We need a controller for the large turbomolecular pumps our vacuum customers run: a box that takes single-phase mains and spins the pump motor up, and also looks after the pump's heating jacket, its 12 V vent valve and a start contact for the backing pump. The motor is three-phase with Hall sensors, runs to 600 Hz, and wants 500 W from a DC supply of about 70 V. The jacket takes up to 1 kW at mains voltage. Sites have either 220 or 240 V, 50/60 Hz, give or take 10%, on a 10 A feed. Plan on 400 a year.

It lives in a 19-inch rack and gets three units of height: front 482.6 x 132.5 mm, M6 screws on 465.1 x 57.15, rack opening 450 wide. Runners under its sides carry the weight. Keep it within 420 mm behind the rack's mounting face, cable plugs not counted, and under 25 kg. People will drag it out one-handed, so either side must take a pull equal to its whole weight, and a straight screwdriver has to reach the rack screws. Someone will also lean a hand on top, say 150 N. Existing cables fix the rear connections: DIN 41622, 12-way male for mains and 16-way female for the pump, plus a 15-way female D-sub with posts 33.3 mm apart for remote control.

It works in clean room air, 0 to 40 °C. IP20, so no finger gets in, and no more than 0.1 ohm from the earth pin to any outside panel. Fuses must be changeable with only the lid off. We're a cabinet and wiring shop: 400 a year won't pay for plastic moulds, and the wiring is done by hand, so as much of it as possible should happen on the bench and not inside the box.

**Design reasoning**

**What the brief fixes**

- Power: 500 W at about 70 V means a little over 7 A. I size the DC link for 8 A, or 560 W at 70 V, which leaves something for low mains. With the 1 kW jacket the unit draws about 2 kVA, or 2000/230 = 8.7 A of the 10 A feed.
- Handling: at an expected 21 kg, one side must take 21 x 9.81 = 206 N. I use 210 N.
- Space: a 450 mm opening and 132.5 mm of height. Height turns out to be the hard limit.

**1. Getting from mains to 70 V: a transformer, lying flat**

A switched-mode supply would save most of the transformer's 9.5 kg. It would also add a high-frequency mains converter to develop and qualify for 400 units a year. The 25 kg limit leaves room for iron, so I take a 50/60 Hz transformer, which also isolates the motor circuit.

The core is EI 150 with a 60 mm stack. Stood upright, its 125 mm side won't fit in the 115.5 mm between deck and lid. Laid flat, the coil with its thermal cut-out ends 126.5 mm above the base, 4 mm under the lid. With 288 turns, 264 V at 50 Hz gives 264/(4.44 x 50 x 288 x 0.05 x 0.06) = 1.38 T over the gross section, or about 1.45 T with 5% lost between sheets.

Four M6 bolts clamp the core between a steel frame and a footed bracket. They run in insulating bushes, because bolts and frames in contact would form a shorted turn.

**2. Two mains voltages: a tap and a selector**

One winding for everything would see 198 to 264 V, a spread of 1.33. A primary tapped for 220 and 240 V cuts that to 1.22. A two-position rear selector picks the tap. If it is set wrongly, the unloaded link stays under 65.5 x 264/220 x 1.41 = 111 V, on 160 V capacitors and 200 V transistors.

A choke with a 0.6 mm gap and two 4700 µF cans smooth the link. Two copper bars put the cans in parallel. A 2200 ohm resistor soldered across the bars discharges them after switching off. At 111 V it takes 111²/2200 = 5.6 W, and it is rated for 10 W.

**3. Cooling 20 K above a hot room**

The rectifier alone loses about 8 A x 1.8 V = 14 W. The heat sink has about 0.1 m² between its fins. In still air, at 5 W/m²K and 20 K of rise, that sheds 10 W, so it needs a fan.

An 80 mm fan in the rear panel blows straight along the fins. A folded guide at the far end turns the air onto the transformer, and it leaves through the lid. I estimate 80 W inside during run-up and 50 m³/h, which warms the air by 80/(1.2 x 1005 x 50/3600) = 5 K. Both figures need testing.

The lid has 4048 holes of 3 mm. The webs between them are 2.2 mm, just over the thickness of the 2 mm sheet, which is about the least that punches cleanly.

**4. A case that supplies its own threads**

A folded box would need a pressed nut for each of 20 panel and cover screws. I use four identical extruded cross rails between two extruded side walls. Each rail has a 5 mm lip for the panel screws, a 4.5 mm web for the cover screws and two open screw ports for the wall screws. The rails set the case width at 443 mm.

The load sits on a 2.5 mm galvanised steel chassis, flanged on all sides and screwed to the walls. Two hat-section stiffeners, 10 mm deep, are welded underneath. They clear the bottom cover by 0.5 mm.

A 20 x 10 mm aluminium bar halves the lid's span. Under 150 N at its middle it sees 150 x 431.4/4/333 = 49 MPa and sags about 2.2 mm. The nearest transformer bolt is 3 mm below it.

**5. Pulling it out past its own rack screws**

The ears are 3 mm on the leg, so the case is 449 mm wide in the 450 mm opening. The leg's end tapers to find its way in.

A straight bow handle would cover the rack screws. I crank the bow inward by 7 mm, which leaves 5.5 mm from each screw's axis to the rod. As a beam on two supports, the 8 mm stainless rod sees 210 x 116/4/50.3 = 121 MPa, against a yield of about 200 MPa.

**6. Rear wiring made on the bench**

Soldered leads on the blade connectors would break at the joint if pulled. A folded steel bridge stands behind each connector under its own nuts, and every lead is tied to a rung 24 mm beyond the solder tags. The rear connectors' leads are soldered while the panel is still loose, and those of the blade connectors are sleeved and tied there too.

In the pump socket the jacket's mains uses contacts 1 and 9. Contacts 2 and 10 stay empty to keep mains away from the low-voltage contacts.

**How the pieces are made**

- Walls, rails, ears, cover bar and heat sink: extruded 6063, sawn, then drilled, tapped or milled. Simple dies suffice, because the rails' screw ports are open slots.
- Panels, bottom cover, chassis, stiffeners, brackets, frames, tie bridges and air guide: laser cut, folded where needed, with holes kept off the bends.
- Top cover: turret punched with a cluster tool, its five screw holes countersunk.
- Bus bars: laser-cut copper, drilled for the resistor's leads and tinned.
- Cores: EI laminations in standard sizes, the choke's with a shortened middle limb. The transformer's are interleaved, the choke's stacked separately to keep its gap.
- Windings: copper wire on bought bobbins, varnished with their cores.
- Circuit boards: four, in FR4, etched, placed and soldered.
- Handles: bent rod, tapped at both ends.
- Bought: connectors, fan and guard, filter, switches, breaker, bobbins, capacitors, bleed resistor, semiconductors and fasteners. No plastic part needs a mould of ours.

**Order of assembly**

1. Press nuts, spacers and studs into the chassis and weld on the stiffeners.
2. Screw down the power board and heat sink, then the transistors. Solder their leads last, so that no lead is strained.
3. Screw one wall to the chassis, add the rails, the other wall and the ears, and only then draw the chassis's free flange to the second wall.
4. Drop in the transformer and choke, both varnished and tested beforehand, then capacitors, filter, bus bars with their resistor soldered on, air guide, and the control and relay boards.
5. Fit the wired rear panel, then the front panel with its hour counter wired.
6. Lay the remaining harnesses and screw down their lugs.
7. Fit the cover bar and bottom cover, push the earth lead onto the lid, and close.

**Check against the brief**

- Rack front, screw pattern and opening: met, 482.6 x 132.5 mm, slots on 465.1 x 57.15 mm, and 449 in 450.
- Three units of height: met by the case, missed for its air. Three units are 133.35 mm, and cap screws on the lid would reach 136.1. Its five screws are therefore countersunk like the bottom cover's, which keeps the top at 132.5 mm; the earth screw's toothed washer bites the lid's underside. But the air leaves through the lid, so the space above must stay free. Can the buyer keep the unit above empty for the vents, or must the air leave at the front? The model has no outlet there.
- Depth: met, 378 mm behind the mounting face, to the tips of the connector latches.
- Runners under the sides: met, the walls' lower edges are flush with the bottom cover. Even with all 206 N on one wall, its three M4 chassis screws see 69 N each, and such a screw shears at about 2 kN.
- Mass: met, about 21 kg. The transformer is 117 mm off centre, so the unit is heavy on the right, seen from the front. Dragged too far with one hand, it can tip off the runners and fall. That is missed: a catch must stop it before then, and its place and form have to be worked out with the customers' runners. The model that follows has none, and the catch must be in before it is released.
- One-handed pull: met, 121 MPa in the handle and about 53 N on each of the ear's four screws.
- Driver access: met, for shafts up to 11 mm.
- Hand on top: met for the bar, 49 MPa against a yield of about 170 MPa, and its sag stays within the 3 mm above the bolt. The perforated sheet beside it is to be tested: it must keep off the thermal cut-out 4 mm below.
- Motor, 500 W at about 70 V: to be tested. At nominal mains the link gives 560 W if it holds the estimated 70 V at 8 A. With mains 10% low it falls to 63 V or a little less, so 500 W is marginal there, with 63 x 8 = 504 W at best. Before release the secondary needs more turns or the link more than 8 A, unless the buyer can do with less power at low mains. Running at 600 Hz is to be tested too.
- Jacket: met by its 0.75 mm² leads and 10 A contacts, for the 5 A which a 1 kW jacket on 220 V draws with mains 10% high (1000/220 x 1.1). The relay and fuse on the relay board have still to be shown to carry it.
- Vent valve and backing pump contact: wired through the existing connectors; function to be tested.
- 220 and 240 V on a 10 A feed: met, with at most 5 A for the jacket and 3.6 A for the transformer.
- Cable connections: met for the named connectors and posts at 33.3 mm. Which contact carries what in the existing cables is still to be had from the buyer; my contact numbers are assumed, and mains on a wrong one could wreck a pump.
- 40 °C room: to be tested. The sink's thermal switch opens at 60 °C, so a clogged guard will stop the pump early. I accept that to protect the transistors.
- IP20: met by the openings, all narrower than the 12 mm test finger; the lamp holes are 6.2 mm and the fan guard's widest gap is about 4 mm.
- Earth path of 0.1 ohm: to be tested on every unit. Toothed washers and separate leads to the lid and front panel are there for it.
- Fuses with only the lid off: all lie clear of the cover bar, but leads cross above those on the boards, so reaching them is to be tested. The lid's earth lead must be pulled off first. The bus bars can still hold 111 V at switch-off. With the resistor 5% and the cans 20% over their values, they are below 60 V after 2310 x 0.01128 x ln(111/60) = 16 s. The lid's four screws take longer by hand, at 13 turns each. The mains and pump plugs must be out before the first screw is turned, and the instructions must say so, since a pump that still spins feeds the bars through the transistors' diodes.
- No moulds: met.
- Wiring on the bench: met in part. Eight of the 23 harnesses are soldered to the loose rear panel, and the hour counter's, which stays within the front panel, is fitted there on the bench. Nine others are made up on a form board, and the five that use the leads of the transformer, choke or fan are cut and given their terminals on those parts before they go in. These 14 and the far ends of the eight are still laid inside the case.

design.py (build123d, millimetres) builds the pieces and their assembly, and ends with product, the parts list, where each made piece names the folder of its shop programs. Its other words: bodies: what moves as one, the first standing still; joins: how the copies of a body hold; joints: a tree, each at 0 in the pose drawn; holds_by: the pair that keeps a setting, or hand, or load; order: each copy with the way it comes from, and how far; show: about six seconds of the product at work; in_place: wound, tied or threaded where it sits; yearly: how many are made in a year; spec: the ratings, loads, sizes and flows of such a product; harnesses: wires and cables with their ends, holds and runs, cut to length. Part 1 of 3:

FILE: design.py
"""Drive unit for a turbomolecular pump, in a 19-inch 3U case. The rear panel faces -y."""
from math import cos, radians, sin, tan

from build123d import *


# Case
WIDTH, DEPTH, HEIGHT = 443, 360, 132.5
MID = HEIGHT / 2
WEB, WALL, LIP, RIB = 2.5, 5.8, 1.5, 3.5
SPAN = WIDTH - 2 * WALL
PANEL_W, PANEL_H, PANEL_T, CUT_PLAY = 430.6, 132, 2.5, 0.4
PANEL_SCREW_X, PANEL_SCREW_DROP = (-208.3, 0, 208.3), 5
PANEL_SCREWS = [(x, z) for z in (PANEL_SCREW_DROP, HEIGHT - PANEL_SCREW_DROP) for x in PANEL_SCREW_X]
RAIL_TOP, LEDGE = 15, 2
RAIL_W, RAIL_H, RAIL_FACE, RAIL_ROOF, LEDGE_T = 36, 11, 5, 3, 4.5
PORT_Y, PORT_DROP, PORT_BOSS, PORT_SLIT, PORT_TAP = (13, 32), 7.25, 8, 1.7, 16
PORTS = [(s * (DEPTH / 2 - PANEL_T - y), t * (MID - PORT_DROP)) for s in (-1, 1) for y in PORT_Y for t in (-1, 1)]
COVER_W, COVER_D, COVER_T = 430, DEPTH - 2 * (PANEL_T + RAIL_TOP) - 0.8, LEDGE
COVER_BAR = (20, 10)
COVER_BAR_Z = MID - COVER_T - COVER_BAR[1] / 2
COVER_SCREW_X, COVER_SCREW_Y = 128, 26
COVER_SCREWS = [(s * COVER_SCREW_X, t * (DEPTH / 2 - COVER_SCREW_Y)) for s in (-1, 1) for t in (-1, 1)]
COVER_EARTH = (-205.5, 30)
VENT_D, VENT_PITCH, VENT_COUNT = 3, (4.3, 6), (92, 44)
RACK_W, RACK_HOLES, RACK_SLOT = 482.6, (465.1, 57.15), (10.3, 6.8)  # IEC 60297 rack, 3U
EAR_W, EAR_FACE, EAR_LEG, EAR_T, EAR_LEAD = (RACK_W - WIDTH) / 2, 4, 45, 3, (2.5, 6)  # leg, thicknesses and lead-in
HANDLE_D, HANDLE_SPAN, HANDLE_REACH, HANDLE_R = 8, 116, 42, 12
HANDLE_X, HANDLE_TAP, HANDLE_KNEE, HANDLE_CRANK = 8.5, 10, 16, 15  # cranked inward, so that a driver passes to the rack screws
HANDLE_INSET = (HANDLE_REACH - HANDLE_KNEE) * tan(radians(HANDLE_CRANK))

# Rear panel: x, z
PLUG_X, SOCKET_X, SHROUD_TOP, SHROUD_W, SHROUD_H = -147.5, 122.7, 114, 17.6, 16
PLUG_ROWS, SOCKET_ROWS, BLADE_PITCH, BLADE_ROW, BLADE = 6, 8, 6, 3.5, (1, 3)  # DIN 41622, 12 and 16 ways
PLUG_FLOOR, SOCKET_FLOOR, TAIL_W, TAIL_L, TAG_L, STRIP_SEAT, TIGHT = 7, 13, 13, 7, 3, 2, 0.04
GUIDE_TOP, HOOK_Y, HOOK_W, LATCH_Y, LATCH_W, STRIP_T = 105.5, 6.7, 10.5, 4.3, 4.6, 0.8
GUIDE_TAIL, TIE_T, TIE_X, TIE_Y, TIE_BAR, TIE_LUG, TIE_WINDOW = SOCKET_FLOOR + 10, 1.5, 7.5, 34, 14, 8, (5, 2.5)
SELECTOR, BREAKER, BREAKER_D, BUSH_H = (-112.5, 72), (-67, 72), 10, 5
SELECTOR_D, SELECTOR_L, BREAKER_L, BUSH_SEAT = 20, 22, 32, 8
EARTH_SCREW = (SELECTOR[0], 104)
DSUB, DSUB_POSTS, DSUB_PITCH, DSUB_ROW, DSUB_FLANGE, DSUB_H, DSUB_L = (-17, 88), 33.3, 2.74, 1.42, 1, 7, 8  # IEC 60807-3, shell size A
FAN, FAN_SIZE, FAN_T, FAN_PITCH, FAN_BORE = (53, 67), 80, 25, 71.5, 76
GUARD, GUARD_T, GUARD_OPEN, GUARD_ROUND, GUARD_HUB, GUARD_RINGS = 87, 5, 78, 90, 38.5, (23.5, 29, 34.5, 40)
TAB_L, TAB_PITCH = 8, 10  # 6.3 push-on tabs

# Front panel, as seen from the front: across, z
SWITCH, SWITCH_CUT, SWITCH_L = (194, MID), (22, 30), 18
COUNTER, COUNTER_CUT, COUNTER_L = (-165, MID), (45, 22), 24
FRONT_EARTH = (110, 40)
DISPLAY_AT, DISPLAY_SIZE, DISPLAY_POST = (-105, 36), (170, 60), 8
DISPLAY_HOLES = [(5, 5), (5, 55), (165, 5), (165, 55), (130, 10)]
LAMPS = [(14 + 8 * i, y) for y in (46, 14) for i in range(10)] + [(106 + 16 * i, 46) for i in range(4)]
KEYS, KEY_D, LAMP_HOLE = [(x, 28) for x, _ in LAMPS[-3:]], 9, 6.2

# Chassis and what stands on it: x, y
DECK, TRAY_T, TRAY_W, TRAY_D = 15, 2.5, WIDTH - 2 * WEB, 300
TRAY_SIDE, TRAY_END, TRAY_NOTCH, TRAY_SCREW_Y, TRAY_SCREW_Z = 24, 14, 7, (-110, 0, 110), 15
UNDER = DECK - TRAY_T
# A hat section is its sheet, its span over the legs, its height and its width over the brims
STIFFENER, STIFFENER_L, STIFFENER_Y = (1, 32, 10, 56), 426, (165, 280)
BOARD_T, BOARD_POST = 1.6, 12
POWER_AT, POWER_SIZE = (76, 54), (110, 176)
POWER_HOLES = [(16, 6), (104, 6), (104, 88), (16, 170), (104, 170)]
CONTROL_AT, CONTROL_SIZE = (-64, 54), (90, 118)
CONTROL_HOLES = [(x, y) for x in (5, 85) for y in (5, 59, 113)]
RELAY_AT, RELAY_SIZE = (-204, 96), (130, 74)
RELAY_HOLES = [(5, 5), (57, 5), (125, 5), (5, 69), (125, 69)]
POWER_FUSE, RELAY_FUSES, FUSE_PEG = (58, 166), [(26.5, 33), (26.5, 47)], 2.7
SINK_AT, SINK_L, SINK_W, SINK_H, SINK_BASE, SINK_FOOT = (78, POWER_AT[1]), POWER_SIZE[1], 44, 90, 8, 6
FIN_FIRST, FIN_PITCH, FIN_COUNT, FIN_ROOT, FIN_TIP, SINK_RELIEF = 16, 12, 6, 3.6, 2, (3, 14)
SINK_SCREWS = [(x, y) for x in (-16, -36) for y in (20, SINK_L - 20)]
FET_Y, FET_Z, FET_LEADS, FET_LEAD_X, FET_T, PAD_T = [30 + 22 * i for i in range(6)], FIN_FIRST + 1.5 * FIN_PITCH, 5.45, 2.7, 5, 0.3  # TO-247
LEAD_X, LEAD_L = SINK_AT[0] + PAD_T + FET_LEAD_X - POWER_AT[0], DECK + FET_Z - UNDER - BOARD_POST + 1.5
THERMOSTAT_Y, THERMOSTAT_LEADS, THERMOSTAT_T = 158, 5.08, 1.3  # TO-220
BRIDGE, BRIDGE_T, BRIDGE_TABS = (136, FIN_FIRST + 4.5 * FIN_PITCH), 8, 17
HOOD_W, HOOD_LAP, HOOD_PAST, HOOD_H, HOOD_T, HOOD_SCREWS = 100, 34, 15, 72, 2, [(-16, -27), (-37, -27)]
HOOD_TIES, HOLDER_AT, HOLDER_SIZE, HOLDER_PITCH = [(-60, -14, 0), (-90, -26, 90)], (-38, 4.5), (44, 12, 14), 20
FILTER_AT, FILTER_SIZE, FILTER_PITCH, FILTER_TAB_Z, FOOT_T = (-140, 68), (54, 35, 29), 75, 21, 1
CANS, CAN_D, CAN_H, CAN_POST, CAN_PITCH, CLAMP_PITCH = [(112, 280), (178, 280)], 51, 80, 4, 22.2, 66
CLIP_SCREW, CLIP_EARS = (-CAN_D / 2 - 6, 13), 5
BAR_W, BAR_T, BAR_PITCH = 14, 2, CANS[1][0] - CANS[0][0]
BLEED_SIZE, BLEED_HOLE, BLEED_LIFT, BLEED_WIRE = (48, 10, 9), (27, 4), 4, 0.8  # brings the bars below 60 V in 16 s
STUDS = [(-200, 44), (-170, 316), (200, 60), (-40, 316), (136, 316)]
LUG_T, TOOTHED, EARTH_TAB_L = 0.8, {3: (3.2, 6, 0.6), 4: (4.3, 8, 0.8)}, 14
MOUNT_H, MOUNT_T, MOUNT_SCREW = 4.5, 1.5, 9
DECK_TIES = [(-40, 45, 0), (70, 45, 180), (-12, 215, 90), (-110, 42, 0)]  # x, y, turn
WALL_TIES = [(30, 0, 0), (-90, 0, 0), (10, 36, 0), (-70, 36, 0), (-80, -20, 0)]
SINK_TIES = [(-SINK_W / 2, y, 180) for y in (14, 60)]

# Scrapless EI cores: tongue, stack, bolt hole; each stands on a hat section
MAIN, MAIN_AT, MAIN_FOOT, MAIN_FIXINGS = (50, 60, 8), (-117, 240), (2, 150, 26, 182), (168, 80)  # EI 150
CHOKE, CHOKE_AT, CHOKE_FOOT, CHOKE_FIXINGS, CHOKE_GAP = (26, 26, 4.5), (30, 280), (1.5, 82, 14, 108), (96, 20), 0.6  # EI 78
FORMER_T, FORMER_PLAY, FRAME_T, BUSH_L = 2, 0.3, 1.5, 8
MAIN_BUILD, CHOKE_BUILD, WRAP_T = 21.5, 11, 0.5  # the primary creeps 3.5 to the core and 8.4 to the secondary
LEAD_RISE, LEAD_GAP = 20, (14, 7)  # where the sleeved leads leave a winding through its wrap

# Threads: pitch, clearance hole, countersink, countersunk head, pan head, nut, lock nut, washer, spring washer, clinch nut
PITCH = {2.5: 0.45, 3: 0.5, 4: 0.7}
CLEAR = {2.5: 2.9, 3: 3.4, 4: 4.5, 5: 5.5, 6: 6.6}
SUNK, SUNK_HEAD = {2.5: 5.5, 3: 6.3, 4: 8.4}, {2.5: 4.7, 3: 5.6, 4: 7.5}  # DIN 963: the cone takes the head with its rim
PAN = {3: (5.6, 2.4), 4: (8, 3.1), 5: (9.5, 3.7)}
NUT = {3: (5.5, 2.4), 4: (7, 3.2), 6: (10, 5.2), SELECTOR_D: (24, 4)}
LOCK_NUT = {3: 4, 4: 5, 6: 7}
WASHER = {6: (6.4, 14, 1.5)}
WAVE, WAVE_T = {3: (3.2, 7), 4: (4.3, 9), 5: (5.3, 10)}, 0.5
CLINCH_HOLE, CLINCH_D, POST_HOLE, BOARD_HOLE = {4: 5.4, 5: 6.4}, {4: 7.9, 5: 8.7}, 4.2, 3.2
UP, DOWN = (Align.CENTER, Align.CENTER, Align.MIN), (Align.CENTER, Align.CENTER, Align.MAX)


def shifted(origin, points):
    return [(origin[0] + x, origin[1] + y) for x, y in points]


def corners(dx, dy):
    return [(s * dx / 2, t * dy / 2) for s in (-1, 1) for t in (-1, 1)]


def core_holes(core):
    return corners(2.5 * core[0], 2 * core[0])


def tie_screws(ties):
    return [(x + MOUNT_SCREW * cos(radians(a)), y + MOUNT_SCREW * sin(radians(a))) for x, y, a in ties]


def guide_offset(rows):
    return rows * BLADE_PITCH / 2 + 8


def contact_places(rows, hand):
    """Two rows with unequal gaps, so that the plug can't be reversed."""
    end = (rows - 0.5) * BLADE_PITCH / 2
    a = [-end] + [(i - (rows - 3) / 2) * BLADE_PITCH for i in range(rows - 2)] + [end]
    b = sorted(s * (end - i * BLADE_PITCH) for s in (-1, 1) for i in range(rows // 2))
    return [(-hand * BLADE_ROW, y) for y in a] + [(hand * BLADE_ROW, y) for y in b]


PLUG, SOCKET = (PLUG_X, GUIDE_TOP - guide_offset(PLUG_ROWS)), (SOCKET_X, GUIDE_TOP - guide_offset(SOCKET_ROWS))
GUIDE_PINS = [(x, GUIDE_TOP) for x, _ in (PLUG, SOCKET)]
GUIDE_BUSHES = [(x, 2 * z - GUIDE_TOP) for x, z in (PLUG, SOCKET)]
SHROUD_HEAD, SHROUD_HEEL = SHROUD_TOP - GUIDE_TOP, 5.5
BLADES, CONTACTS = shifted(PLUG, contact_places(PLUG_ROWS, -1)), shifted(SOCKET, contact_places(SOCKET_ROWS, 1))
JACK_POSTS = shifted(DSUB, [(0, -DSUB_POSTS / 2), (0, DSUB_POSTS / 2)])
FAN_SCREWS = shifted(FAN, corners(FAN_PITCH, FAN_PITCH))
POSTS = shifted(POWER_AT, POWER_HOLES) + shifted(CONTROL_AT, CONTROL_HOLES) + shifted(RELAY_AT, RELAY_HOLES)
DECK_NUTS = shifted(FILTER_AT, [(-FILTER_PITCH / 2, 0), (FILTER_PITCH / 2, 0)]) + [(x, y + s * CLAMP_PITCH / 2) for x, y in CANS for s in (-1, 1)]
MAIN_BOLTS, CHOKE_BOLTS = shifted(MAIN_AT, core_holes(MAIN)), shifted(CHOKE_AT, core_holes(CHOKE))
MAIN_HOLES, CHOKE_HOLES = corners(*MAIN_FIXINGS), corners(*CHOKE_FIXINGS)[1:3]
MAIN_NUTS, CHOKE_NUTS = shifted(MAIN_AT, MAIN_HOLES), shifted(CHOKE_AT, CHOKE_HOLES)
LEAD_OUT = Vector(1, 0, 0).rotate(Axis.Y, -LEAD_RISE)
COIL_EXIT = Vector(MAIN[0] / 2, 0, MAIN[1] / 2) + MAIN_BUILD * LEAD_OUT
HOOD_BOLTS = tie_screws(HOOD_TIES) + shifted(HOLDER_AT, [(s * HOLDER_PITCH / 2, 0) for s in (-1, 1)])


# ---- Case

def wall_section():
    with BuildSketch() as section:
        Rectangle(WEB, HEIGHT, align=(Align.MAX, Align.CENTER))
        with GridLocations(0, HEIGHT - LIP, 1, 2):
            Rectangle(WALL, LIP, align=(Align.MAX, Align.CENTER))
        with GridLocations(0, HEIGHT - 2 * PORT_DROP, 1, 2):
            Rectangle(WALL, RIB, align=(Align.MAX, Align.CENTER))
        fillet(section.vertices(), 0.4)
    return section.sketch


TRAY_SCREWS = [(y, UNDER + TRAY_SCREW_Z - MID) for y in TRAY_SCREW_Y]
WALL_HOLES = PORTS + TRAY_SCREWS + [(0, COVER_BAR_Z)]


def make_side_wall():
    with BuildPart() as wall:
        extrude(Plane.XZ * wall_section(), DEPTH / 2, both=True)
        with Locations(Plane.YZ), Locations(*WALL_HOLES):
            CounterSinkHole(CLEAR[4] / 2, SUNK[4] / 2, counter_sink_angle=90)
        with Locations(Plane.YZ), Locations(*tie_screws(WALL_TIES)):
            Hole(1.5)
    return wall.part


def rail_section():
    corner, port = (Align.MIN, Align.MAX), 4 - PITCH[4]
    with BuildSketch() as section:
        Rectangle(RAIL_W, RAIL_H, align=corner)
        with Locations((RAIL_TOP, 0)):
            Rectangle(RAIL_W, LEDGE, align=corner, mode=Mode.SUBTRACT)
        with Locations((RAIL_FACE, -RAIL_ROOF)):
            Rectangle(PORT_Y[0] - PORT_BOSS / 2 - RAIL_FACE, RAIL_H, align=corner, mode=Mode.SUBTRACT)
        with Locations((PORT_Y[0] + PORT_BOSS / 2, -LEDGE - LEDGE_T)):
            Rectangle(PORT_Y[1] - PORT_Y[0] - PORT_BOSS, RAIL_H, align=corner, mode=Mode.SUBTRACT)
        fillet(section.vertices(), 0.4)
        with Locations(*[(y, -PORT_DROP) for y in PORT_Y]):
            Circle(port / 2, mode=Mode.SUBTRACT)
            Rectangle(PORT_SLIT, RAIL_H, align=(Align.CENTER, Align.MAX), mode=Mode.SUBTRACT)
    return section.sketch


def make_rail():
    with BuildPart() as rail:
        extrude(Plane.YZ * rail_section(), SPAN / 2, both=True)
        with Locations(Plane.YZ.offset(SPAN / 2), Plane.YZ.offset(-SPAN / 2)), Locations(*[(y, -PORT_DROP) for y in PORT_Y]):
            Hole(2, PORT_TAP)
        with Locations(Plane.XZ), Locations(*[(x, -PANEL_SCREW_DROP) for x in PANEL_SCREW_X]):
            Hole(1.25, RAIL_FACE)
        with Locations((0, COVER_SCREW_Y - PANEL_T)), GridLocations(2 * COVER_SCREW_X, 0, 2, 1):
            Hole(1.25)
    return rail.part


def make_cover_bar():  # bears a hand that leans on the perforated cover
    with BuildPart() as bar:
        Box(SPAN, *COVER_BAR)
        with Locations(Plane.YZ.offset(SPAN / 2), Plane.YZ.offset(-SPAN / 2)):
            Hole(2, PORT_TAP)
    return bar.part


def fan_opening():
    with BuildSketch() as opening:
        Rectangle(GUARD_OPEN, GUARD_OPEN)
        Circle(GUARD_ROUND / 2, mode=Mode.INTERSECT)
    return opening.sketch


def d_shape(length, width, radius):
    with BuildSketch() as shape:
        Trapezoid(length, width, 80, rotation=-90)
        fillet(shape.vertices(), radius)
    return shape.sketch


def rear_blank():
    with BuildSketch() as blank:
        with Locations((0, MID)):
            RectangleRounded(PANEL_W, PANEL_H, 0.5)
        for place, rows in ((PLUG, PLUG_ROWS), (SOCKET, SOCKET_ROWS)):
            with Locations(place):
                Rectangle(TAIL_W + 0.6, rows * BLADE_PITCH + 6.6, mode=Mode.SUBTRACT)
        with Locations(FAN):
            add(fan_opening(), mode=Mode.SUBTRACT)
        with Locations(DSUB):
            add(d_shape(26.4, 10, 2.5), mode=Mode.SUBTRACT)
        for places, d in (([SELECTOR], SELECTOR_D + CUT_PLAY), ([BREAKER], BREAKER_D + CUT_PLAY), (FAN_SCREWS + [EARTH_SCREW], CLEAR[4]),
                          (GUIDE_PINS + GUIDE_BUSHES + JACK_POSTS, CLEAR[3])):
            with Locations(*places):
                Circle(d / 2, mode=Mode.SUBTRACT)
        with Locations((SELECTOR[0], SELECTOR[1] + SELECTOR_D / 2)):  # keyway against turning
            Rectangle(3 + CUT_PLAY, 3, mode=Mode.SUBTRACT)
    return blank.sketch


def front_blank():
    with BuildSketch() as blank:
        with Locations((0, MID)):
            RectangleRounded(PANEL_W, PANEL_H, 0.5)
        for place, (w, h) in ((SWITCH, SWITCH_CUT), (COUNTER, COUNTER_CUT)):
            with Locations(place):
                Rectangle(w + CUT_PLAY, h + CUT_PLAY, mode=Mode.SUBTRACT)
        for places, d in ((LAMPS, LAMP_HOLE), (KEYS, KEY_D + 1)):
            with Locations(*shifted(DISPLAY_AT, places)):
                Circle(d / 2, mode=Mode.SUBTRACT)
    return blank.sketch


def make_rear_panel():
    with BuildPart() as panel:
        extrude(rear_blank(), -PANEL_T)
        with Locations(*PANEL_SCREWS):
            CounterSinkHole(CLEAR[2.5] / 2, SUNK[2.5] / 2, counter_sink_angle=90)
    return panel.part


def make_front_panel():
    with BuildPart() as panel:
        extrude(front_blank(), -PANEL_T)
        with Locations(*PANEL_SCREWS):
            CounterSinkHole(CLEAR[2.5] / 2, SUNK[2.5] / 2, counter_sink_angle=90)
        with Locations(*shifted(DISPLAY_AT, DISPLAY_HOLES)):
            Hole(POST_HOLE / 2)
        with Locations(FRONT_EARTH):
            Hole(2)
    return panel.part


def make_top_cover():
    (px, py), (nx, ny) = VENT_PITCH, VENT_COUNT
    vents = [((i - (nx - 1) / 2) * px, (j + i % 2 / 2 - (ny - 0.5) / 2) * py) for i in range(nx) for j in range(ny)]
    screws = [(p, 2.5) for p in COVER_SCREWS] + [(COVER_EARTH, 3)]
    with BuildPart() as sinks:
        for p, d in screws:
            with Locations((*p, COVER_T)):
                Cone(d / 2, SUNK[d] / 2, (SUNK[d] - d) / 2, align=DOWN)
    holes = [(p, VENT_D) for p in vents] + [(p, CLEAR[d]) for p, d in screws]
    sheet = Face(Wire.make_rect(COVER_W, COVER_D), [Wire.make_circle(d / 2, Plane(origin=p)) for p, d in holes])
    with BuildPart() as cover:
        extrude(sheet, COVER_T, dir=(0, 0, 1), clean=False)
        add(sinks.part, mode=Mode.SUBTRACT, clean=False)
    return cover.part


def bottom_blank():
    with BuildSketch() as blank:
        RectangleRounded(COVER_W, COVER_D, 1)
    return blank.sketch


def make_bottom_cover():
    with BuildPart() as cover:
        extrude(bottom_blank(), -COVER_T)
        with Locations(*COVER_SCREWS):
            CounterSinkHole(CLEAR[2.5] / 2, SUNK[2.5] / 2, counter_sink_angle=90)
    return cover.part


DECK_HOLES = [((x, y - DEPTH / 2), d) for places, d in (
    (POSTS, POST_HOLE), (DECK_NUTS + CHOKE_NUTS, CLINCH_HOLE[4]), (MAIN_NUTS, CLINCH_HOLE[5]), (STUDS, 4),
    (shifted(SINK_AT, SINK_SCREWS), CLEAR[4])) for x, y in places]
DECK_TAPS = shifted((0, -DEPTH / 2), tie_screws(DECK_TIES))


def channel(width, height):
    with BuildSketch() as section:
        RectangleRounded(width, 3 * height, 2 * TRAY_T, align=(Align.CENTER, Align.MIN))
        offset(amount=-TRAY_T, mode=Mode.SUBTRACT)
        Rectangle(width, 2 * height, mode=Mode.INTERSECT)
    return section.sketch


def make_chassis():
    with BuildPart() as chassis:
        extrude(Plane.XZ * channel(TRAY_W, TRAY_SIDE), TRAY_D / 2 - TRAY_NOTCH, both=True)
        extrude(Plane.YZ * channel(TRAY_D, TRAY_END), TRAY_W / 2 - TRAY_NOTCH, both=True)
        with BuildSketch():
            for place, d in DECK_HOLES:
                with Locations(place):
                    Circle(d / 2)
        extrude(amount=TRAY_T, mode=Mode.SUBTRACT)
        with Locations(Plane.YZ), Locations(*[(y, TRAY_SCREW_Z) for y in TRAY_SCREW_Y]):
            Hole(CLINCH_HOLE[4] / 2)
        with Locations(*DECK_TAPS):
            Hole(1.5)
    return chassis.part


def folded(thickness, *points):
    """The section of a sheet along its middle line, bent at an inner radius of one thickness."""
    with BuildSketch() as section:
        with BuildLine():
            FilletPolyline(*points, radius=1.5 * thickness)
        trace(line_width=thickness)
    return section.sketch


def hat(t, span, height, width):
    half = [((span - t) / 2, height - t / 2), ((span - t) / 2, t / 2), (width / 2, t / 2)]
    return Plane.XZ * folded(t, *[(-x, z) for x, z in reversed(half)], *half)


def make_stiffener():  # two carry the transformer's weight to the walls
    with BuildPart() as stiffener:
        extrude(hat(*STIFFENER), STIFFENER_L / 2, both=True)
    return stiffener.part


def tie_bridge(rows):
    """Stands behind a blade connector, under its nuts; each lead is tied to a rung, so that no solder joint holds it."""
    guide, x, rung = guide_offset(rows), -TIE_X - TIE_T / 2, TIE_Y - PANEL_T
    with BuildPart() as bridge:
        section = folded(TIE_T, (TIE_LUG / 2 + 1, TIE_T / 2), (x, TIE_T / 2), (x, rung + TIE_BAR / 2))
        extrude(Plane.XZ * section, guide + TIE_LUG / 2, both=True)
        Box(4 * TIE_X, 2 * guide - TIE_LUG, rung - TIE_BAR / 2, align=UP, mode=Mode.SUBTRACT)
        with BuildSketch(Plane.YZ), Locations((0, rung)), GridLocations(BLADE_PITCH, 0, rows + 1, 1):
            Rectangle(*TIE_WINDOW, rotation=90)
        extrude(amount=-2 * TIE_X, mode=Mode.SUBTRACT)
        with GridLocations(0, 2 * guide, 1, 2):
            Hole(CLEAR[3] / 2)
    return bridge.part


def make_plug_tie_bridge():
    return tie_bridge(PLUG_ROWS)


def make_socket_tie_bridge():
    return tie_bridge(SOCKET_ROWS)


EAR_SLOTS = [((RACK_HOLES[0] - WIDTH) / 2, s * RACK_HOLES[1] / 2) for s in (-1, 1)]
EAR_HOLES = [(y - DEPTH / 2, z) for y, z in PORTS if y > 0]
HANDLE_FEET = [(HANDLE_X, s * HANDLE_SPAN / 2) for s in (-1, 1)]


def ear_section():
    with BuildSketch() as section:
        Rectangle(EAR_W, EAR_FACE, align=(Align.MIN, Align.MAX))
        Polygon((0, 0), (0, -EAR_LEG), (EAR_T - EAR_LEAD[0], -EAR_LEG), (EAR_T, EAR_LEAD[1] - EAR_LEG), (EAR_T, 0), align=None)
    return section.sketch


def make_rack_ear():
    with BuildPart() as ear:
        extrude(ear_section(), MID, both=True)
        with BuildSketch(Plane.XZ), Locations(*EAR_SLOTS):
            SlotOverall(*RACK_SLOT)
        extrude(amount=EAR_FACE, mode=Mode.SUBTRACT)
        for plane, places, thickness in ((Plane.YZ, EAR_HOLES, EAR_T), (Plane.XZ, HANDLE_FEET, EAR_FACE)):
            with Locations(plane.offset(thickness)), Locations(*places):
                CounterSinkHole(CLEAR[4] / 2, SUNK[4] / 2, thickness, 90)
    return ear.part


def make_handle():
    half, leg = HANDLE_SPAN / 2, [(0, 0), (0, HANDLE_KNEE), (-HANDLE_INSET, HANDLE_REACH)]
    with BuildPart() as handle:
        with BuildLine():
            FilletPolyline(*[(x, -half, z) for x, z in leg], *[(x, half, z) for x, z in reversed(leg)], radius=HANDLE_R)
        with BuildSketch(), Locations((0, -half)):
            Circle(HANDLE_D / 2)
        sweep()
        with GridLocations(0, HANDLE_SPAN, 1, 2):
            Hole(2, HANDLE_TAP)
    return handle.part


# ---- Power parts and boards

def sink_section():
    corner = (Align.MAX, Align.MIN)
    with BuildSketch() as section:
        Rectangle(SINK_BASE, SINK_H, align=corner)
        Rectangle(SINK_W, SINK_FOOT, align=corner)
        with Locations((0, SINK_H - FIN_ROOT)):
            Rectangle(SINK_W, FIN_ROOT, align=corner)
        with Locations(*[(0, FIN_FIRST + i * FIN_PITCH) for i in range(FIN_COUNT)]):
            Polygon((-SINK_BASE, -FIN_ROOT / 2), (-SINK_BASE, FIN_ROOT / 2), (-SINK_W, FIN_TIP / 2), (-SINK_W, -FIN_TIP / 2), align=None)
        Rectangle(*SINK_RELIEF, align=corner, mode=Mode.SUBTRACT)  # room for the board's edge
        fillet(section.vertices(), 0.8)
    return section.sketch


SEAT_HOLES = [((y, FET_Z), 3) for y in FET_Y + [THERMOSTAT_Y]] + [(BRIDGE, 4)]
SINK_TAPS = tie_screws(SINK_TIES) + shifted((0, SINK_L), HOOD_SCREWS)


def make_heat_sink():
    with BuildPart() as sink:
        extrude(Plane.XZ * sink_section(), SINK_L, dir=(0, 1, 0))
        for place, d in SEAT_HOLES:
            with Locations(Plane.YZ), Locations(place):
                Hole(d / 2, SINK_BASE)
        with Locations(*SINK_SCREWS):
            Hole(2, SINK_FOOT)
        with Locations((0, 0, SINK_H)), Locations(*SINK_TAPS):
            Hole(1.5, FIN_ROOT)
    return sink.part


def make_air_guide():
    """A hood on the far end of the heat sink, which turns the fan's air onto the transformer."""
    y = HOOD_PAST - HOOD_T / 2
    with BuildPart() as hood:
        extrude(Plane.YZ * folded(HOOD_T, (-HOOD_LAP, HOOD_T / 2), (y, HOOD_T / 2), (y, HOOD_T - HOOD_H)), HOOD_W, dir=(-1, 0, 0))
        with Locations(*HOOD_SCREWS, *HOOD_BOLTS):
            Hole(CLEAR[3] / 2)
    return hood.part


def core_stack(core, gap=0):
    """E and I together; the tongue points along +y."""
    a, stack, hole = core
    with BuildPart() as part:
        with BuildSketch():
            Rectangle(3 * a, 2.5 * a)
            with GridLocations(1.5 * a, 0, 2, 1):
                Rectangle(a / 2, 1.5 * a, mode=Mode.SUBTRACT)
            with Locations(*core_holes(core)):
                Circle(hole / 2, mode=Mode.SUBTRACT)
            if gap:
                with Locations((0, 0.75 * a - gap / 2)):
                    Rectangle(a, gap, mode=Mode.SUBTRACT)
        extrude(amount=stack / 2, both=True)
    return part.part


def choke_stack(keep):
    with BuildPart() as part:
        add(core_stack(CHOKE, CHOKE_GAP))
        split(bisect_by=Plane.XZ.offset(-0.75 * CHOKE[0]), keep=keep)
    return part.part


def coil_width(core, sections):
    return (1.5 * core[0] - 2 * FORMER_PLAY - (sections + 1) * FORMER_T) / sections


def make_former(core, sections):
    a, stack, _ = core
    with BuildPart() as former:
        with BuildSketch(Plane.XZ):
            RectangleRounded(a + 2 * FORMER_T, stack + 2 * FORMER_T, FORMER_T)
        extrude(amount=0.75 * a - FORMER_PLAY, both=True)
        with GridLocations(0, coil_width(core, sections) + FORMER_T, 1, sections + 1):
            Box(2 * (a - FORMER_PLAY), FORMER_T, stack + a - 2 * FORMER_PLAY)
        with Locations((0, 0, -FORMER_PLAY)):  # it hangs on the tongue
            Box(a + 2 * FORMER_PLAY, 2 * a, stack + 2 * FORMER_PLAY, mode=Mode.SUBTRACT)
    return former.part


def coil(core, sections, outer, inner=FORMER_T):
    a, stack, _ = core
    with BuildPart() as winding:
        with BuildSketch(Plane.XZ):
            for r, mode in ((outer, Mode.ADD), (inner, Mode.SUBTRACT)):
                RectangleRounded(a + 2 * r, stack + 2 * r, r, mode=mode)
        extrude(amount=coil_width(core, sections) / 2, both=True)
    return winding.part


def frame_openings(core):
    a, _, hole = core
    with BuildSketch() as openings:
        RectangleRounded(2 * a + 1, 1.5 * a + 1, 1)
        with Locations(*core_holes(core)):
            Circle(hole / 2)
    return openings.sketch


def frame_blank(core):
    with BuildSketch() as blank:
        RectangleRounded(3 * core[0], 2.5 * core[0], 2)
        add(frame_openings(core), mode=Mode.SUBTRACT)
    return blank.sketch


def plate(blank, thickness):
    with BuildPart() as part:
        extrude(blank, thickness)
    return part.part


def core_foot(core, section, fixings, screw):
    with BuildPart() as foot:
        extrude(hat(*section), 1.25 * core[0], both=True)
        extrude(frame_openings(core), core[0], mode=Mode.SUBTRACT)
        with Locations(*fixings):
            Hole(CLEAR[screw] / 2)
    return foot.part


def make_transformer_core():  # E and I sheets are laced into the bobbin from alternate ends, so that each joint is overlapped
    return core_stack(MAIN)


def make_primary_winding():
    return coil(MAIN, 2, MAIN_BUILD)


def make_secondary_winding():
    return coil(MAIN, 2, MAIN_BUILD)


def make_coil_wrap():
    with BuildPart() as wrap:
        add(coil(MAIN, 2, MAIN_BUILD + WRAP_T, MAIN_BUILD))
        with Locations(COIL_EXIT):
            Box(4 * WRAP_T, *LEAD_GAP, rotation=(0, -LEAD_RISE, 0), mode=Mode.SUBTRACT)
    return wrap.part


def make_transformer_frame():
    return plate(frame_blank(MAIN), FRAME_T)


def make_transformer_bracket():
    return core_foot(MAIN, MAIN_FOOT, MAIN_HOLES, 5)


def make_choke_core():
    return choke_stack(Keep.TOP)


def make_choke_yoke():
    return choke_stack(Keep.BOTTOM)


def make_choke_winding():
    return coil(CHOKE, 1, CHOKE_BUILD)


def make_choke_frame():
    return plate(frame_blank(CHOKE), FRAME_T)


def make_choke_bracket():
    return core_foot(CHOKE, CHOKE_FOOT, CHOKE_HOLES, 4)


def bar_blank():
    with BuildSketch() as blank:
        SlotCenterToCenter(BAR_PITCH, BAR_W)
        with GridLocations(BAR_PITCH, 0, 2, 1):
            Circle(CLEAR[5] / 2, mode=Mode.SUBTRACT)
    return blank.sketch


def make_bus_bar():
    x, y = BLEED_HOLE
    with BuildPart() as bar:
        extrude(bar_blank(), BAR_T)
        with Locations((-x, y), (x, -y)):  # either way round, one takes a lead of the bleed resistor
            Hole((BLEED_WIRE + 0.5) / 2)
    return bar.part


def board(size, holes, leads=()):
    with BuildPart() as bare:
        Box(*size, BOARD_T, align=Align.MIN)
        for places, d in ((holes, BOARD_HOLE), *leads):
            with Locations(*places):
                Hole(d / 2)
    return bare.part


def make_power_board():
    return board(POWER_SIZE, POWER_HOLES, [([(LEAD_X, y + i * FET_LEADS) for y in FET_Y for i in (-1, 0, 1)], 1.5),
                                           ([(LEAD_X, THERMOSTAT_Y + s * THERMOSTAT_LEADS / 2) for s in (-1, 1)], 1.1), ([POWER_FUSE], FUSE_PEG)])


def make_control_board():
    return board(CONTROL_SIZE, CONTROL_HOLES)


def make_relay_board():
    return board(RELAY_SIZE, RELAY_HOLES, [(RELAY_FUSES, FUSE_PEG)])


def make_display_board():
    return board(DISPLAY_SIZE, DISPLAY_HOLES)


# ---- Bought units; on panel parts z = 0 is the panel's outer face

def make_shroud(rows, male):
    guide, floor = guide_offset(rows), PLUG_FLOOR if male else SOCKET_FLOOR
    places = contact_places(rows, -1 if male else 1)
    with BuildPart() as shroud:
        with BuildSketch() as outline, Locations((0, (SHROUD_HEAD - SHROUD_HEEL) / 2)):
            RectangleRounded(SHROUD_W, 2 * guide + SHROUD_HEAD + SHROUD_HEEL, 1)
        extrude(amount=SHROUD_H)
        with BuildSketch(Plane.XY.offset(floor)):
            offset(outline.sketch, -1.2)
        extrude(amount=SHROUD_H, mode=Mode.SUBTRACT)
        with GridLocations(0, 2 * guide, 1, 2):
            Cylinder(3.5, SOCKET_FLOOR, align=UP)
            Hole(CLEAR[3] / 2)
        Box(TAIL_W, rows * BLADE_PITCH + 6, TAIL_L, align=DOWN)
        if not male:
            Box(TAIL_W + 1, rows * BLADE_PITCH + 6, SHROUD_H - 1, align=UP)
            with Locations((0, 0, PLUG_FLOOR)), Locations(*places):  # cross-shaped mouths
                Box(1.4, 4, SHROUD_H, align=UP, mode=Mode.SUBTRACT)
                Box(4, 1.4, SHROUD_H, align=UP, mode=Mode.SUBTRACT)
        with Locations(*places):
            Box(BLADE[0] - TIGHT, BLADE[1], 2 * SHROUD_H, mode=Mode.SUBTRACT)
        for y, w in ((guide + HOOK_Y, HOOK_W), (-guide - LATCH_Y, LATCH_W)):
            with Locations((0, y, STRIP_SEAT)):
                Box(w, STRIP_T - TIGHT, SHROUD_H, align=UP, mode=Mode.SUBTRACT)
    return shroud.part


def make_contact(tip):
    with BuildPart() as contact, Locations((0, 0, tip)):
        Box(*BLADE, tip + TAIL_L + TAG_L, align=DOWN)
        chamfer(contact.edges().filter_by(Axis.X).group_by(Axis.Z)[-1], 0.6)
    return contact.part


def make_hook_bar():
    with BuildPart() as bar:
        Box(HOOK_W, STRIP_T, SHROUD_H - STRIP_SEAT, align=UP)
    return bar.part


def make_latch_tab():
    with BuildPart() as tab:
        Box(LATCH_W, STRIP_T, SHROUD_H + 3, align=UP)
        with Locations((0, STRIP_T / 2, SHROUD_H + 3)):
            Box(LATCH_W, 4.5, STRIP_T, align=(Align.CENTER, Align.MAX, Align.MIN))
        fillet(tab.edges().filter_by(Axis.X).group_by(Axis.Z)[-1].sort_by(Axis.Y)[-1], 0.7)
    return tab.part


def make_guide(pin):
    """Guide pin or bush; its threaded tail holds the connector to the panel."""
    with BuildPart() as guide:
        Cylinder(1.5, GUIDE_TAIL, align=DOWN)
        Cylinder(3.3, 1.5 if pin else 4, align=UP)
        if pin:
            Cylinder(1.75, 7, align=UP)
            fillet(guide.edges().sort_by(Axis.Z)[-1], 1.2)
        else:
            with Locations((0, 0, 4)):
                Hole(2.3, 3)
    return guide.part


def make_dsub_shell():
    with BuildPart() as shell:
        with BuildSketch():
            RectangleRounded(12.5, 39.2, 1)
            with GridLocations(0, DSUB_POSTS, 1, 2):
                Circle(1.6, mode=Mode.SUBTRACT)
        extrude(amount=DSUB_FLANGE)
        extrude(d_shape(25.4, 7.9, 2.5), DSUB_H)
        extrude(d_shape(24.2, 6.7, 1.9), DSUB_H, mode=Mode.SUBTRACT)
    return shell.part


def make_dsub_insert():
    with BuildPart() as insert:
        extrude(d_shape(24.2, 6.7, 1.9), DSUB_H)
        extrude(d_shape(25.6, 9.2, 2.2), -DSUB_L)
        for x, count in ((-DSUB_ROW, 8), (DSUB_ROW, 7)):
            with Locations((x, 0, DSUB_H)), GridLocations(0, DSUB_PITCH, 1, count):
                Hole(0.6, 5)
    return insert.part


def make_jack_post():
    with BuildPart() as post:
        with BuildSketch():
            RegularPolygon(2.4, 6, major_radius=False)
        extrude(amount=5)
        Cylinder(1.5, 8, align=DOWN)
        with Locations((0, 0, 5)):
            Hole(1.4, 4)
    return post.part


def tabs(z, places):
    """6.3 push-on tabs that hang down from z."""
    with BuildPart() as part, Locations((0, 0, z)), Locations(*places):
        Box(0.8, 6.3, TAB_L, align=DOWN)
    return part.part


PAIR = [(-TAB_PITCH / 2, 0), (TAB_PITCH / 2, 0)]
SELECTOR_TABS = [(-7, 0), (0, 0), (7, 0)]


def make_selector():
    with BuildPart() as body:
        Cylinder(12.4, 2.5, align=UP)
        chamfer(body.edges().sort_by(Axis.Z)[-1], 1)
        Cylinder(SELECTOR_D / 2, SELECTOR_L, align=DOWN)
        with Locations((0, SELECTOR_D / 2)):
            Box(3, 2.4, 2, align=DOWN)
        Hole(8.7, 4)
        add(tabs(-SELECTOR_L, SELECTOR_TABS))
    return body.part


def make_selector_knob():
    with BuildPart() as knob, Locations((0, 0, 2.5)):
        Cylinder(8.6, 6.5, align=DOWN)
        chamfer(knob.edges().sort_by(Axis.Z)[-1], 0.6)
        Box(1.4, 10, 4, mode=Mode.SUBTRACT)
    return knob.part


def make_breaker():
    with BuildPart() as body:
        with Locations((0, 0, -PANEL_T)):
            Box(15, 28, BREAKER_L - PANEL_T, align=DOWN)
        Hole((BREAKER_D - TIGHT) / 2, BUSH_SEAT)
        add(tabs(-BREAKER_L, PAIR))
    return body.part


def make_breaker_button():
    with BuildPart() as button, Locations((0, 0, -2)):
        Cylinder(4, 8, align=UP)
        Cylinder(2.5, 12, align=UP)
        fillet(button.edges().sort_by(Axis.Z)[-1], 1)
    return button.part


def make_breaker_nut():
    with BuildPart() as nut:
        Cylinder(6.75, 2.5, align=UP)
        chamfer(nut.edges().sort_by(Axis.Z)[-1], 0.6)
        Hole(BREAKER_D / 2)
    return nut.part


def make_fan_guard():
    with BuildPart() as guard:
        with BuildSketch():
            RectangleRounded(GUARD, GUARD, 8)
        extrude(amount=GUARD_T)
        fillet(guard.edges().group_by(Axis.Z)[-1], 1.2)
        with BuildSketch():
            add(fan_opening())
            for r in reversed(GUARD_RINGS):
                with BuildSketch(mode=Mode.SUBTRACT):
                    Circle(r + 0.8)
                    Circle(r - 0.8, mode=Mode.SUBTRACT)
            Circle(GUARD_HUB / 2, mode=Mode.SUBTRACT)
            Rectangle(GUARD, 2.4, mode=Mode.SUBTRACT)
            Rectangle(2.4, GUARD, mode=Mode.SUBTRACT)
        extrude(amount=GUARD_T, mode=Mode.SUBTRACT)
        with Locations((0, 0, GUARD_T)), GridLocations(FAN_PITCH, FAN_PITCH, 2, 2):
            CounterSinkHole(CLEAR[4] / 2, SUNK[4] / 2, counter_sink_angle=90)
    return guard.part


def make_fan():
    """Air leaves past the struts, which face the heat sink."""
    with BuildPart() as frame:
        with BuildSketch():
            RectangleRounded(FAN_SIZE, FAN_SIZE, 4)
            Circle(FAN_BORE / 2, mode=Mode.SUBTRACT)
            with GridLocations(FAN_PITCH, FAN_PITCH, 2, 2):
                Circle(2.15, mode=Mode.SUBTRACT)
        extrude(amount=-FAN_T)
        Cylinder(17, 3, align=DOWN)
        Box(FAN_SIZE, 2.4, 3, align=DOWN)
        Box(2.4, FAN_SIZE, 3, align=DOWN)
        Cylinder(4, 20, align=DOWN)
    return frame.part


def make_fan_rotor():
    with BuildPart() as blade:
        with BuildSketch(Plane.YZ):
            Rectangle(22, 1.2, rotation=45)
        extrude(amount=FAN_BORE / 2)
        Cylinder(FAN_BORE / 2 - 1, FAN_T, mode=Mode.INTERSECT)
    with BuildPart() as rotor:
        Cylinder(17, 19)
        with PolarLocations(0, 7):
            add(blade.part)
        with Locations((0, 0, 9.5)):
            Hole(4.05, 16)
    return rotor.part


def snap_case(cut, length):
    """A panel unit: bezel, body and two barbs behind the panel."""
    w, h = cut
    with BuildPart() as case:
        Box(w + 3, h + 3, 2, align=UP)
        Box(w, h, length, align=DOWN)
        with BuildSketch(Plane.YZ), Locations((0, -PANEL_T)):
            Polygon((-h / 2 - 0.7, 0), (-h / 2, -6), (h / 2, -6), (h / 2 + 0.7, 0), align=None)
        extrude(amount=4, both=True)
    return case.part


SWITCH_TABS = corners(TAB_PITCH, 12)


def make_mains_switch():
    with BuildPart() as body:
        add(snap_case(SWITCH_CUT, SWITCH_L))
        Box(18.2, 26, 12, mode=Mode.SUBTRACT)
        add(tabs(-SWITCH_L, SWITCH_TABS))
    return body.part


def make_rocker():
    with BuildPart() as rocker:
        with BuildSketch(Plane.YZ):
            Polygon((-11, -2), (11, -2), (11, 7), (0, 4), (-11, 3), align=None)
        extrude(amount=9, both=True)
    return rocker.part


def make_hour_counter():
    with BuildPart() as counter:
        add(snap_case(COUNTER_CUT, COUNTER_L))
        with Locations((0, 0, 2)):
            Box(30, 8, 2, mode=Mode.SUBTRACT)
    return counter.part


def make_key_switch():
    with BuildPart() as body:
        Box(12, 12, 4, align=UP)
        with Locations((0, 0, 4)):
            Hole(KEY_D / 2 + 0.1, 3)
    return body.part


def make_key():
    with BuildPart() as key, Locations((0, 0, 2)):
        Cylinder(KEY_D / 2, 9, align=UP)
        fillet(key.edges().sort_by(Axis.Z)[-1], 0.8)
    return key.part


def make_filter():
    length, width, height = FILTER_SIZE
    with BuildPart() as can:
        Box(length, width, height, align=UP)
        fillet(can.edges().filter_by(Axis.Z), 3)
        Box(FILTER_PITCH + 10, 20, FOOT_T, align=UP)
        with GridLocations(FILTER_PITCH, 0, 2, 1):
            Hole(CLEAR[4] / 2)
        add(make_filter_terminals(), mode=Mode.SUBTRACT)
    return can.part


def make_filter_terminals():
    with BuildPart() as insert, Locations((0, 0, FILTER_TAB_Z)):
        Box(FILTER_SIZE[0] + 2, 2 * TAB_PITCH + 7, 11)
        Box(FILTER_SIZE[0] - 4, 2 * TAB_PITCH + 10, 13)
        with GridLocations(0, 2 * TAB_PITCH, 1, 2):
            Box(FILTER_SIZE[0] + 2 * TAB_L, 0.8, 6.3)
    return insert.part


def make_capacitor():
    with BuildPart() as can:
        Cylinder(CAN_D / 2, CAN_H, align=UP)
        fillet(can.edges().filter_by(GeomType.CIRCLE), 1.5)
        with Locations((0, 0, CAN_H + CAN_POST)), GridLocations(0, CAN_PITCH, 1, 2):
            Cylinder(5, CAN_POST, align=DOWN)
            Hole(2.5, 10)
    return can.part


def make_capacitor_clip():
    with BuildPart() as clip:
        Cylinder(CAN_D / 2 + 1, 18, align=UP)
        Box(12, CLAMP_PITCH + 10, FOOT_T, align=UP)
        with Locations(Plane.XZ), Locations(CLIP_SCREW):  # two ears, with the slit between them
            Box(11, 10, CLIP_EARS)
            Box(16, 30, CLIP_EARS - 2, mode=Mode.SUBTRACT)
            Hole(CLEAR[3] / 2)
        Hole(CAN_D / 2)
        with GridLocations(0, CLAMP_PITCH, 1, 2):
            Hole(CLEAR[4] / 2)
    return clip.part


def make_bleed_resistor():
    """Lies over the gap between the bus bars, with a lead down into each."""
    x, y, z = BLEED_HOLE[0], CAN_PITCH / 2 - BLEED_HOLE[1], BLEED_LIFT + BLEED_SIZE[2] / 2
    with BuildPart() as resistor:
        with Locations((0, 0, z)):
            Box(*BLEED_SIZE)
            Box(2 * x + BLEED_WIRE, BLEED_WIRE, BLEED_WIRE)
        for s in (-1, 1):
            with Locations((s * x, s * y / 2, z)):
                Box(BLEED_WIRE, y + BLEED_WIRE, BLEED_WIRE)
            with Locations((s * x, s * y, z)):
                Box(BLEED_WIRE, BLEED_WIRE, z + BAR_T + 1, align=DOWN)
    return resistor.part


def make_bridge():
    with BuildPart() as bridge:
        Box(28.5, 28.5, BRIDGE_T, align=UP)
        Hole(2.6)
        add(tabs(BRIDGE_T + TAB_L, corners(BRIDGE_TABS, BRIDGE_TABS)))
    return bridge.part


def make_transistor():  # TO-247, about its screw hole
    with BuildPart() as fet:
        with Locations((0, -4.3)):
            Box(15.9, 20.9, FET_T, align=UP)
        with Locations((0, -LEAD_L, FET_LEAD_X)), GridLocations(FET_LEADS, 0, 3, 1):
            Box(1.2, LEAD_L - 10, 0.6, align=(Align.CENTER, Align.MIN, Align.CENTER))
        Hole(1.8)
    return fet.part


def make_insulating_pad():
    with BuildPart() as pad:
        with Locations((0, -4.3)):
            Box(20, 25, PAD_T, align=UP)
        Hole(1.6)
    return pad.part


def make_sink_thermostat():  # TO-220, about its screw hole
    with BuildPart() as switch:
        with Locations((0, -5)):
            Box(10, 16, THERMOSTAT_T, align=UP)
        with Locations((0, -8.5)):
            Box(10, 9, 4.5, align=UP)
        with Locations((0, -LEAD_L, FET_LEAD_X + PAD_T)), GridLocations(THERMOSTAT_LEADS, 0, 2, 1):
            Box(0.8, LEAD_L - 10, 0.5, align=(Align.CENTER, Align.MIN, Align.CENTER))
        Hole(1.8)
    return switch.part


def make_coil_thermostat():
    with BuildPart() as switch:
        Box(20, 8, 3.5, align=UP)
    return switch.part


def make_fuse_holder():
    length, _, height = HOLDER_SIZE
    with BuildPart() as holder:
        Box(*HOLDER_SIZE, align=UP)
        with Locations((0, 0, height / 2)):
            Box(length + 2 * TAB_L, 6.3, 0.8)
        with Locations((0, 0, height)), GridLocations(HOLDER_PITCH, 0, 2, 1):
            CounterBoreHole(CLEAR[3] / 2, 3.5, height - MOUNT_T)
    return holder.part


def make_earth_tab():
    with BuildPart() as tab:
        Cylinder(3.5, LUG_T, align=UP)
        Box(6.3, EARTH_TAB_L, LUG_T, align=(Align.CENTER, Align.MIN, Align.MIN))
        Hole(1.6)
    return tab.part


def make_insulating_bush():
    bore, flange, t = WASHER[6]
    with BuildPart() as bush:
        Cylinder(flange / 2, t, align=UP)
        Cylinder(MAIN[2] / 2 - 0.15, BUSH_L, align=DOWN)
        Hole(bore / 2)
    return bush.part


def make_tie_mount():
    with BuildPart() as mount:
        with Locations((MOUNT_SCREW / 2, 0)):
            Box(19, 9.5, MOUNT_T, align=UP)
        with Locations((MOUNT_SCREW, 0)):
            Hole(CLEAR[3] / 2)
        Box(9, 6, MOUNT_H, align=UP)
        with Locations((0, 0, MOUNT_T)):
            Box(5, 6, 1.8, align=UP, mode=Mode.SUBTRACT)
    return mount.part


# ---- Fasteners

def make_sunk_screw(d, length):
    with BuildPart() as screw:
        Cone(d / 2, SUNK[d] / 2, (SUNK[d] - d) / 2, align=DOWN)
        Cylinder(SUNK_HEAD[d] / 2, length, align=DOWN, mode=Mode.INTERSECT)
        Cylinder(d / 2, length, align=DOWN)
        Box(SUNK[d], d / 4, d / 2.5, mode=Mode.SUBTRACT)
    return screw.part


def make_cheese_screw(d, length):
    with BuildPart() as screw:
        Cylinder(0.875 * d, 0.65 * d, align=UP)
        fillet(screw.edges().sort_by(Axis.Z)[-1], 0.5)
        Cylinder(d / 2, length, align=DOWN)
        with Locations((0, 0, 0.65 * d)):
            Box(2 * d, d / 4, d / 2, rotation=(0, 0, 55), mode=Mode.SUBTRACT)
    return screw.part


def make_pan_screw(d, length):
    head, high = PAN[d]
    with BuildPart() as screw:
        Cylinder(head / 2, high, align=UP)
        fillet(screw.edges().sort_by(Axis.Z)[-1], high / 2)
        Cylinder(d / 2, length, align=DOWN)
        with Locations((0, 0, high)), PolarLocations(0, 2, angular_range=180):
            Box(d, d / 5, high, mode=Mode.SUBTRACT)
    return screw.part


def make_bolt(d, length):
    with BuildPart() as bolt:
        with BuildSketch():
            RegularPolygon(NUT[d][0] / 2, 6, major_radius=False)
        extrude(amount=0.6 * d + 0.4)
        Cylinder(d / 2, length, align=DOWN)
    return bolt.part


def make_nut(d):
    with BuildPart() as nut:
        with BuildSketch():
            RegularPolygon(NUT[d][0] / 2, 6, major_radius=False)
        extrude(amount=NUT[d][1])
        Hole(d / 2)
    return nut.part


def make_lock_nut(d):
    with BuildPart() as nut:
        add(make_nut(d))
        Cylinder(NUT[d][0] / 2 - 0.2, LOCK_NUT[d], align=UP)
        Hole(d / 2)
    return nut.part


def make_ring(bore, outside, height):
    with BuildPart() as ring:
        Cylinder(outside / 2, height, align=UP)
        Hole(bore / 2)
    return ring.part


def make_clinch_nut(d):
    with BuildPart() as nut:
        Cylinder(CLINCH_D[d] / 2, 2, align=UP)
        Cylinder(CLINCH_HOLE[d] / 2, 0.9, align=DOWN)
        Hole(d / 2)
    return nut.part


def make_stud():
    with BuildPart() as stud:
        Cylinder(2, 10, align=UP)
        chamfer(stud.edges().sort_by(Axis.Z)[-1], 0.45)
    return stud.part


# ---- Places; z points out of the face that is named

FLIP = Rot(180, 0, 0)
CENTRE = Pos(0, DEPTH / 2, MID)
WALLS = [CENTRE * Rot(0, 0, a) * Pos(WIDTH / 2, 0) for a in (0, 180)]
EARS = [CENTRE * Rot(0, a, 0) * Pos(WIDTH / 2, DEPTH / 2) for a in (0, 180)]
RAILS = [CENTRE * Rot(*turn) * Pos(0, PANEL_T - DEPTH / 2, MID) for turn in ((0, 180, 0), (180, 0, 0), (0, 0, 0), (0, 0, 180))]
MAIN_Z, CHOKE_Z = DECK + MAIN_FOOT[2] + MAIN[1] / 2, DECK + CHOKE_FOOT[2] + CHOKE[1] / 2
COIL_Y, COIL_R = (coil_width(MAIN, 2) + FORMER_T) / 2, MAIN_BUILD + WRAP_T
COIL_TOP = MAIN_Z + MAIN[1] / 2 + COIL_R
HOOD = Pos(*SINK_AT, DECK) * Pos(0, SINK_L, SINK_H)
BOARD_Z, BAR_Z = UNDER + BOARD_POST, DECK + CAN_H + CAN_POST
# Plus and minus of each can, on the two bus bars, and the lugs on each
CAN_TERMINALS = [Pos(x, y + s * CAN_PITCH / 2, BAR_Z + BAR_T) for x, y in CANS for s in (-1, 1)]
CAN_LUGS = (1, 2, 1, 1)
EARTH_WASHERS = [PANEL_T + i * (TOOTHED[4][2] + NUT[4][1] + LUG_T) for i in range(3)]


def rear(place, out=0):
    return Plane.XZ.location * Pos(*place, out)


def front(place, out=0):
    return Pos(0, DEPTH) * Rot(0, 0, 180) * rear(place, out)


def side(wall, place, out=0):
    return wall * Plane.YZ.location * Pos(*place, out)


def deck(place, z=DECK):
    return Pos(*place, z)


def lid(place, out=0):
    return Pos(0, DEPTH / 2, HEIGHT - LEDGE + COVER_T) * Pos(*place, out)


def seat(place, out=0):
    return side(deck(SINK_AT), place, out)


def ties(face, places):
    return [face * Pos(x, y) * Rot(0, 0, a) for x, y, a in places]

# Tie mounts; the wires run along the x of each
MOUNTS = ties(deck((0, 0)), DECK_TIES) \
    + [place * FLIP for wall, places in ((WALLS[1], WALL_TIES), (WALLS[0], WALL_TIES[1:2])) for place in ties(side(wall, (0, 0), -WEB), places)] \
    + ties(deck(SINK_AT, DECK + SINK_H), SINK_TIES) + ties(HOOD * Pos(0, 0, HOOD_T), HOOD_TIES)

if __name__ == "__main__":
    wall, rail, ear, handle = make_side_wall(), make_rail(), make_rack_ear(), make_handle()
    nut = {d: make_nut(d) for d in NUT}
    lock_nut = {d: make_lock_nut(d) for d in LOCK_NUT}
    wave = {d: make_ring(*WAVE[d], WAVE_T) for d in WAVE}
    small_screw, short_screw, board_screw = make_sunk_screw(2.5, 8), make_sunk_screw(4, 10), make_pan_screw(3, 6)
    clinch, stud, toothed = make_clinch_nut(4), make_stud(), make_ring(*TOOTHED[4])
    stud_seats = [deck(p) for p in STUDS] + [front(FRONT_EARTH, -PANEL_T) * FLIP]
    lug_tops = [place * Pos(0, 0, n * LUG_T) for place, n in zip(CAN_TERMINALS, CAN_LUGS)]
    tab_tops = [seat((y, FET_Z), PAD_T + FET_T) for y in FET_Y] + [seat((THERMOSTAT_Y, FET_Z), THERMOSTAT_T)]
    cover_lug, fan_back = lid(COVER_EARTH, -COVER_T - TOOTHED[3][2] - NUT[3][1] - LUG_T) * FLIP, rear(FAN, -PANEL_T - FAN_T) * FLIP
    display_posts, keys = shifted(DISPLAY_AT, DISPLAY_HOLES), shifted(DISPLAY_AT, KEYS)
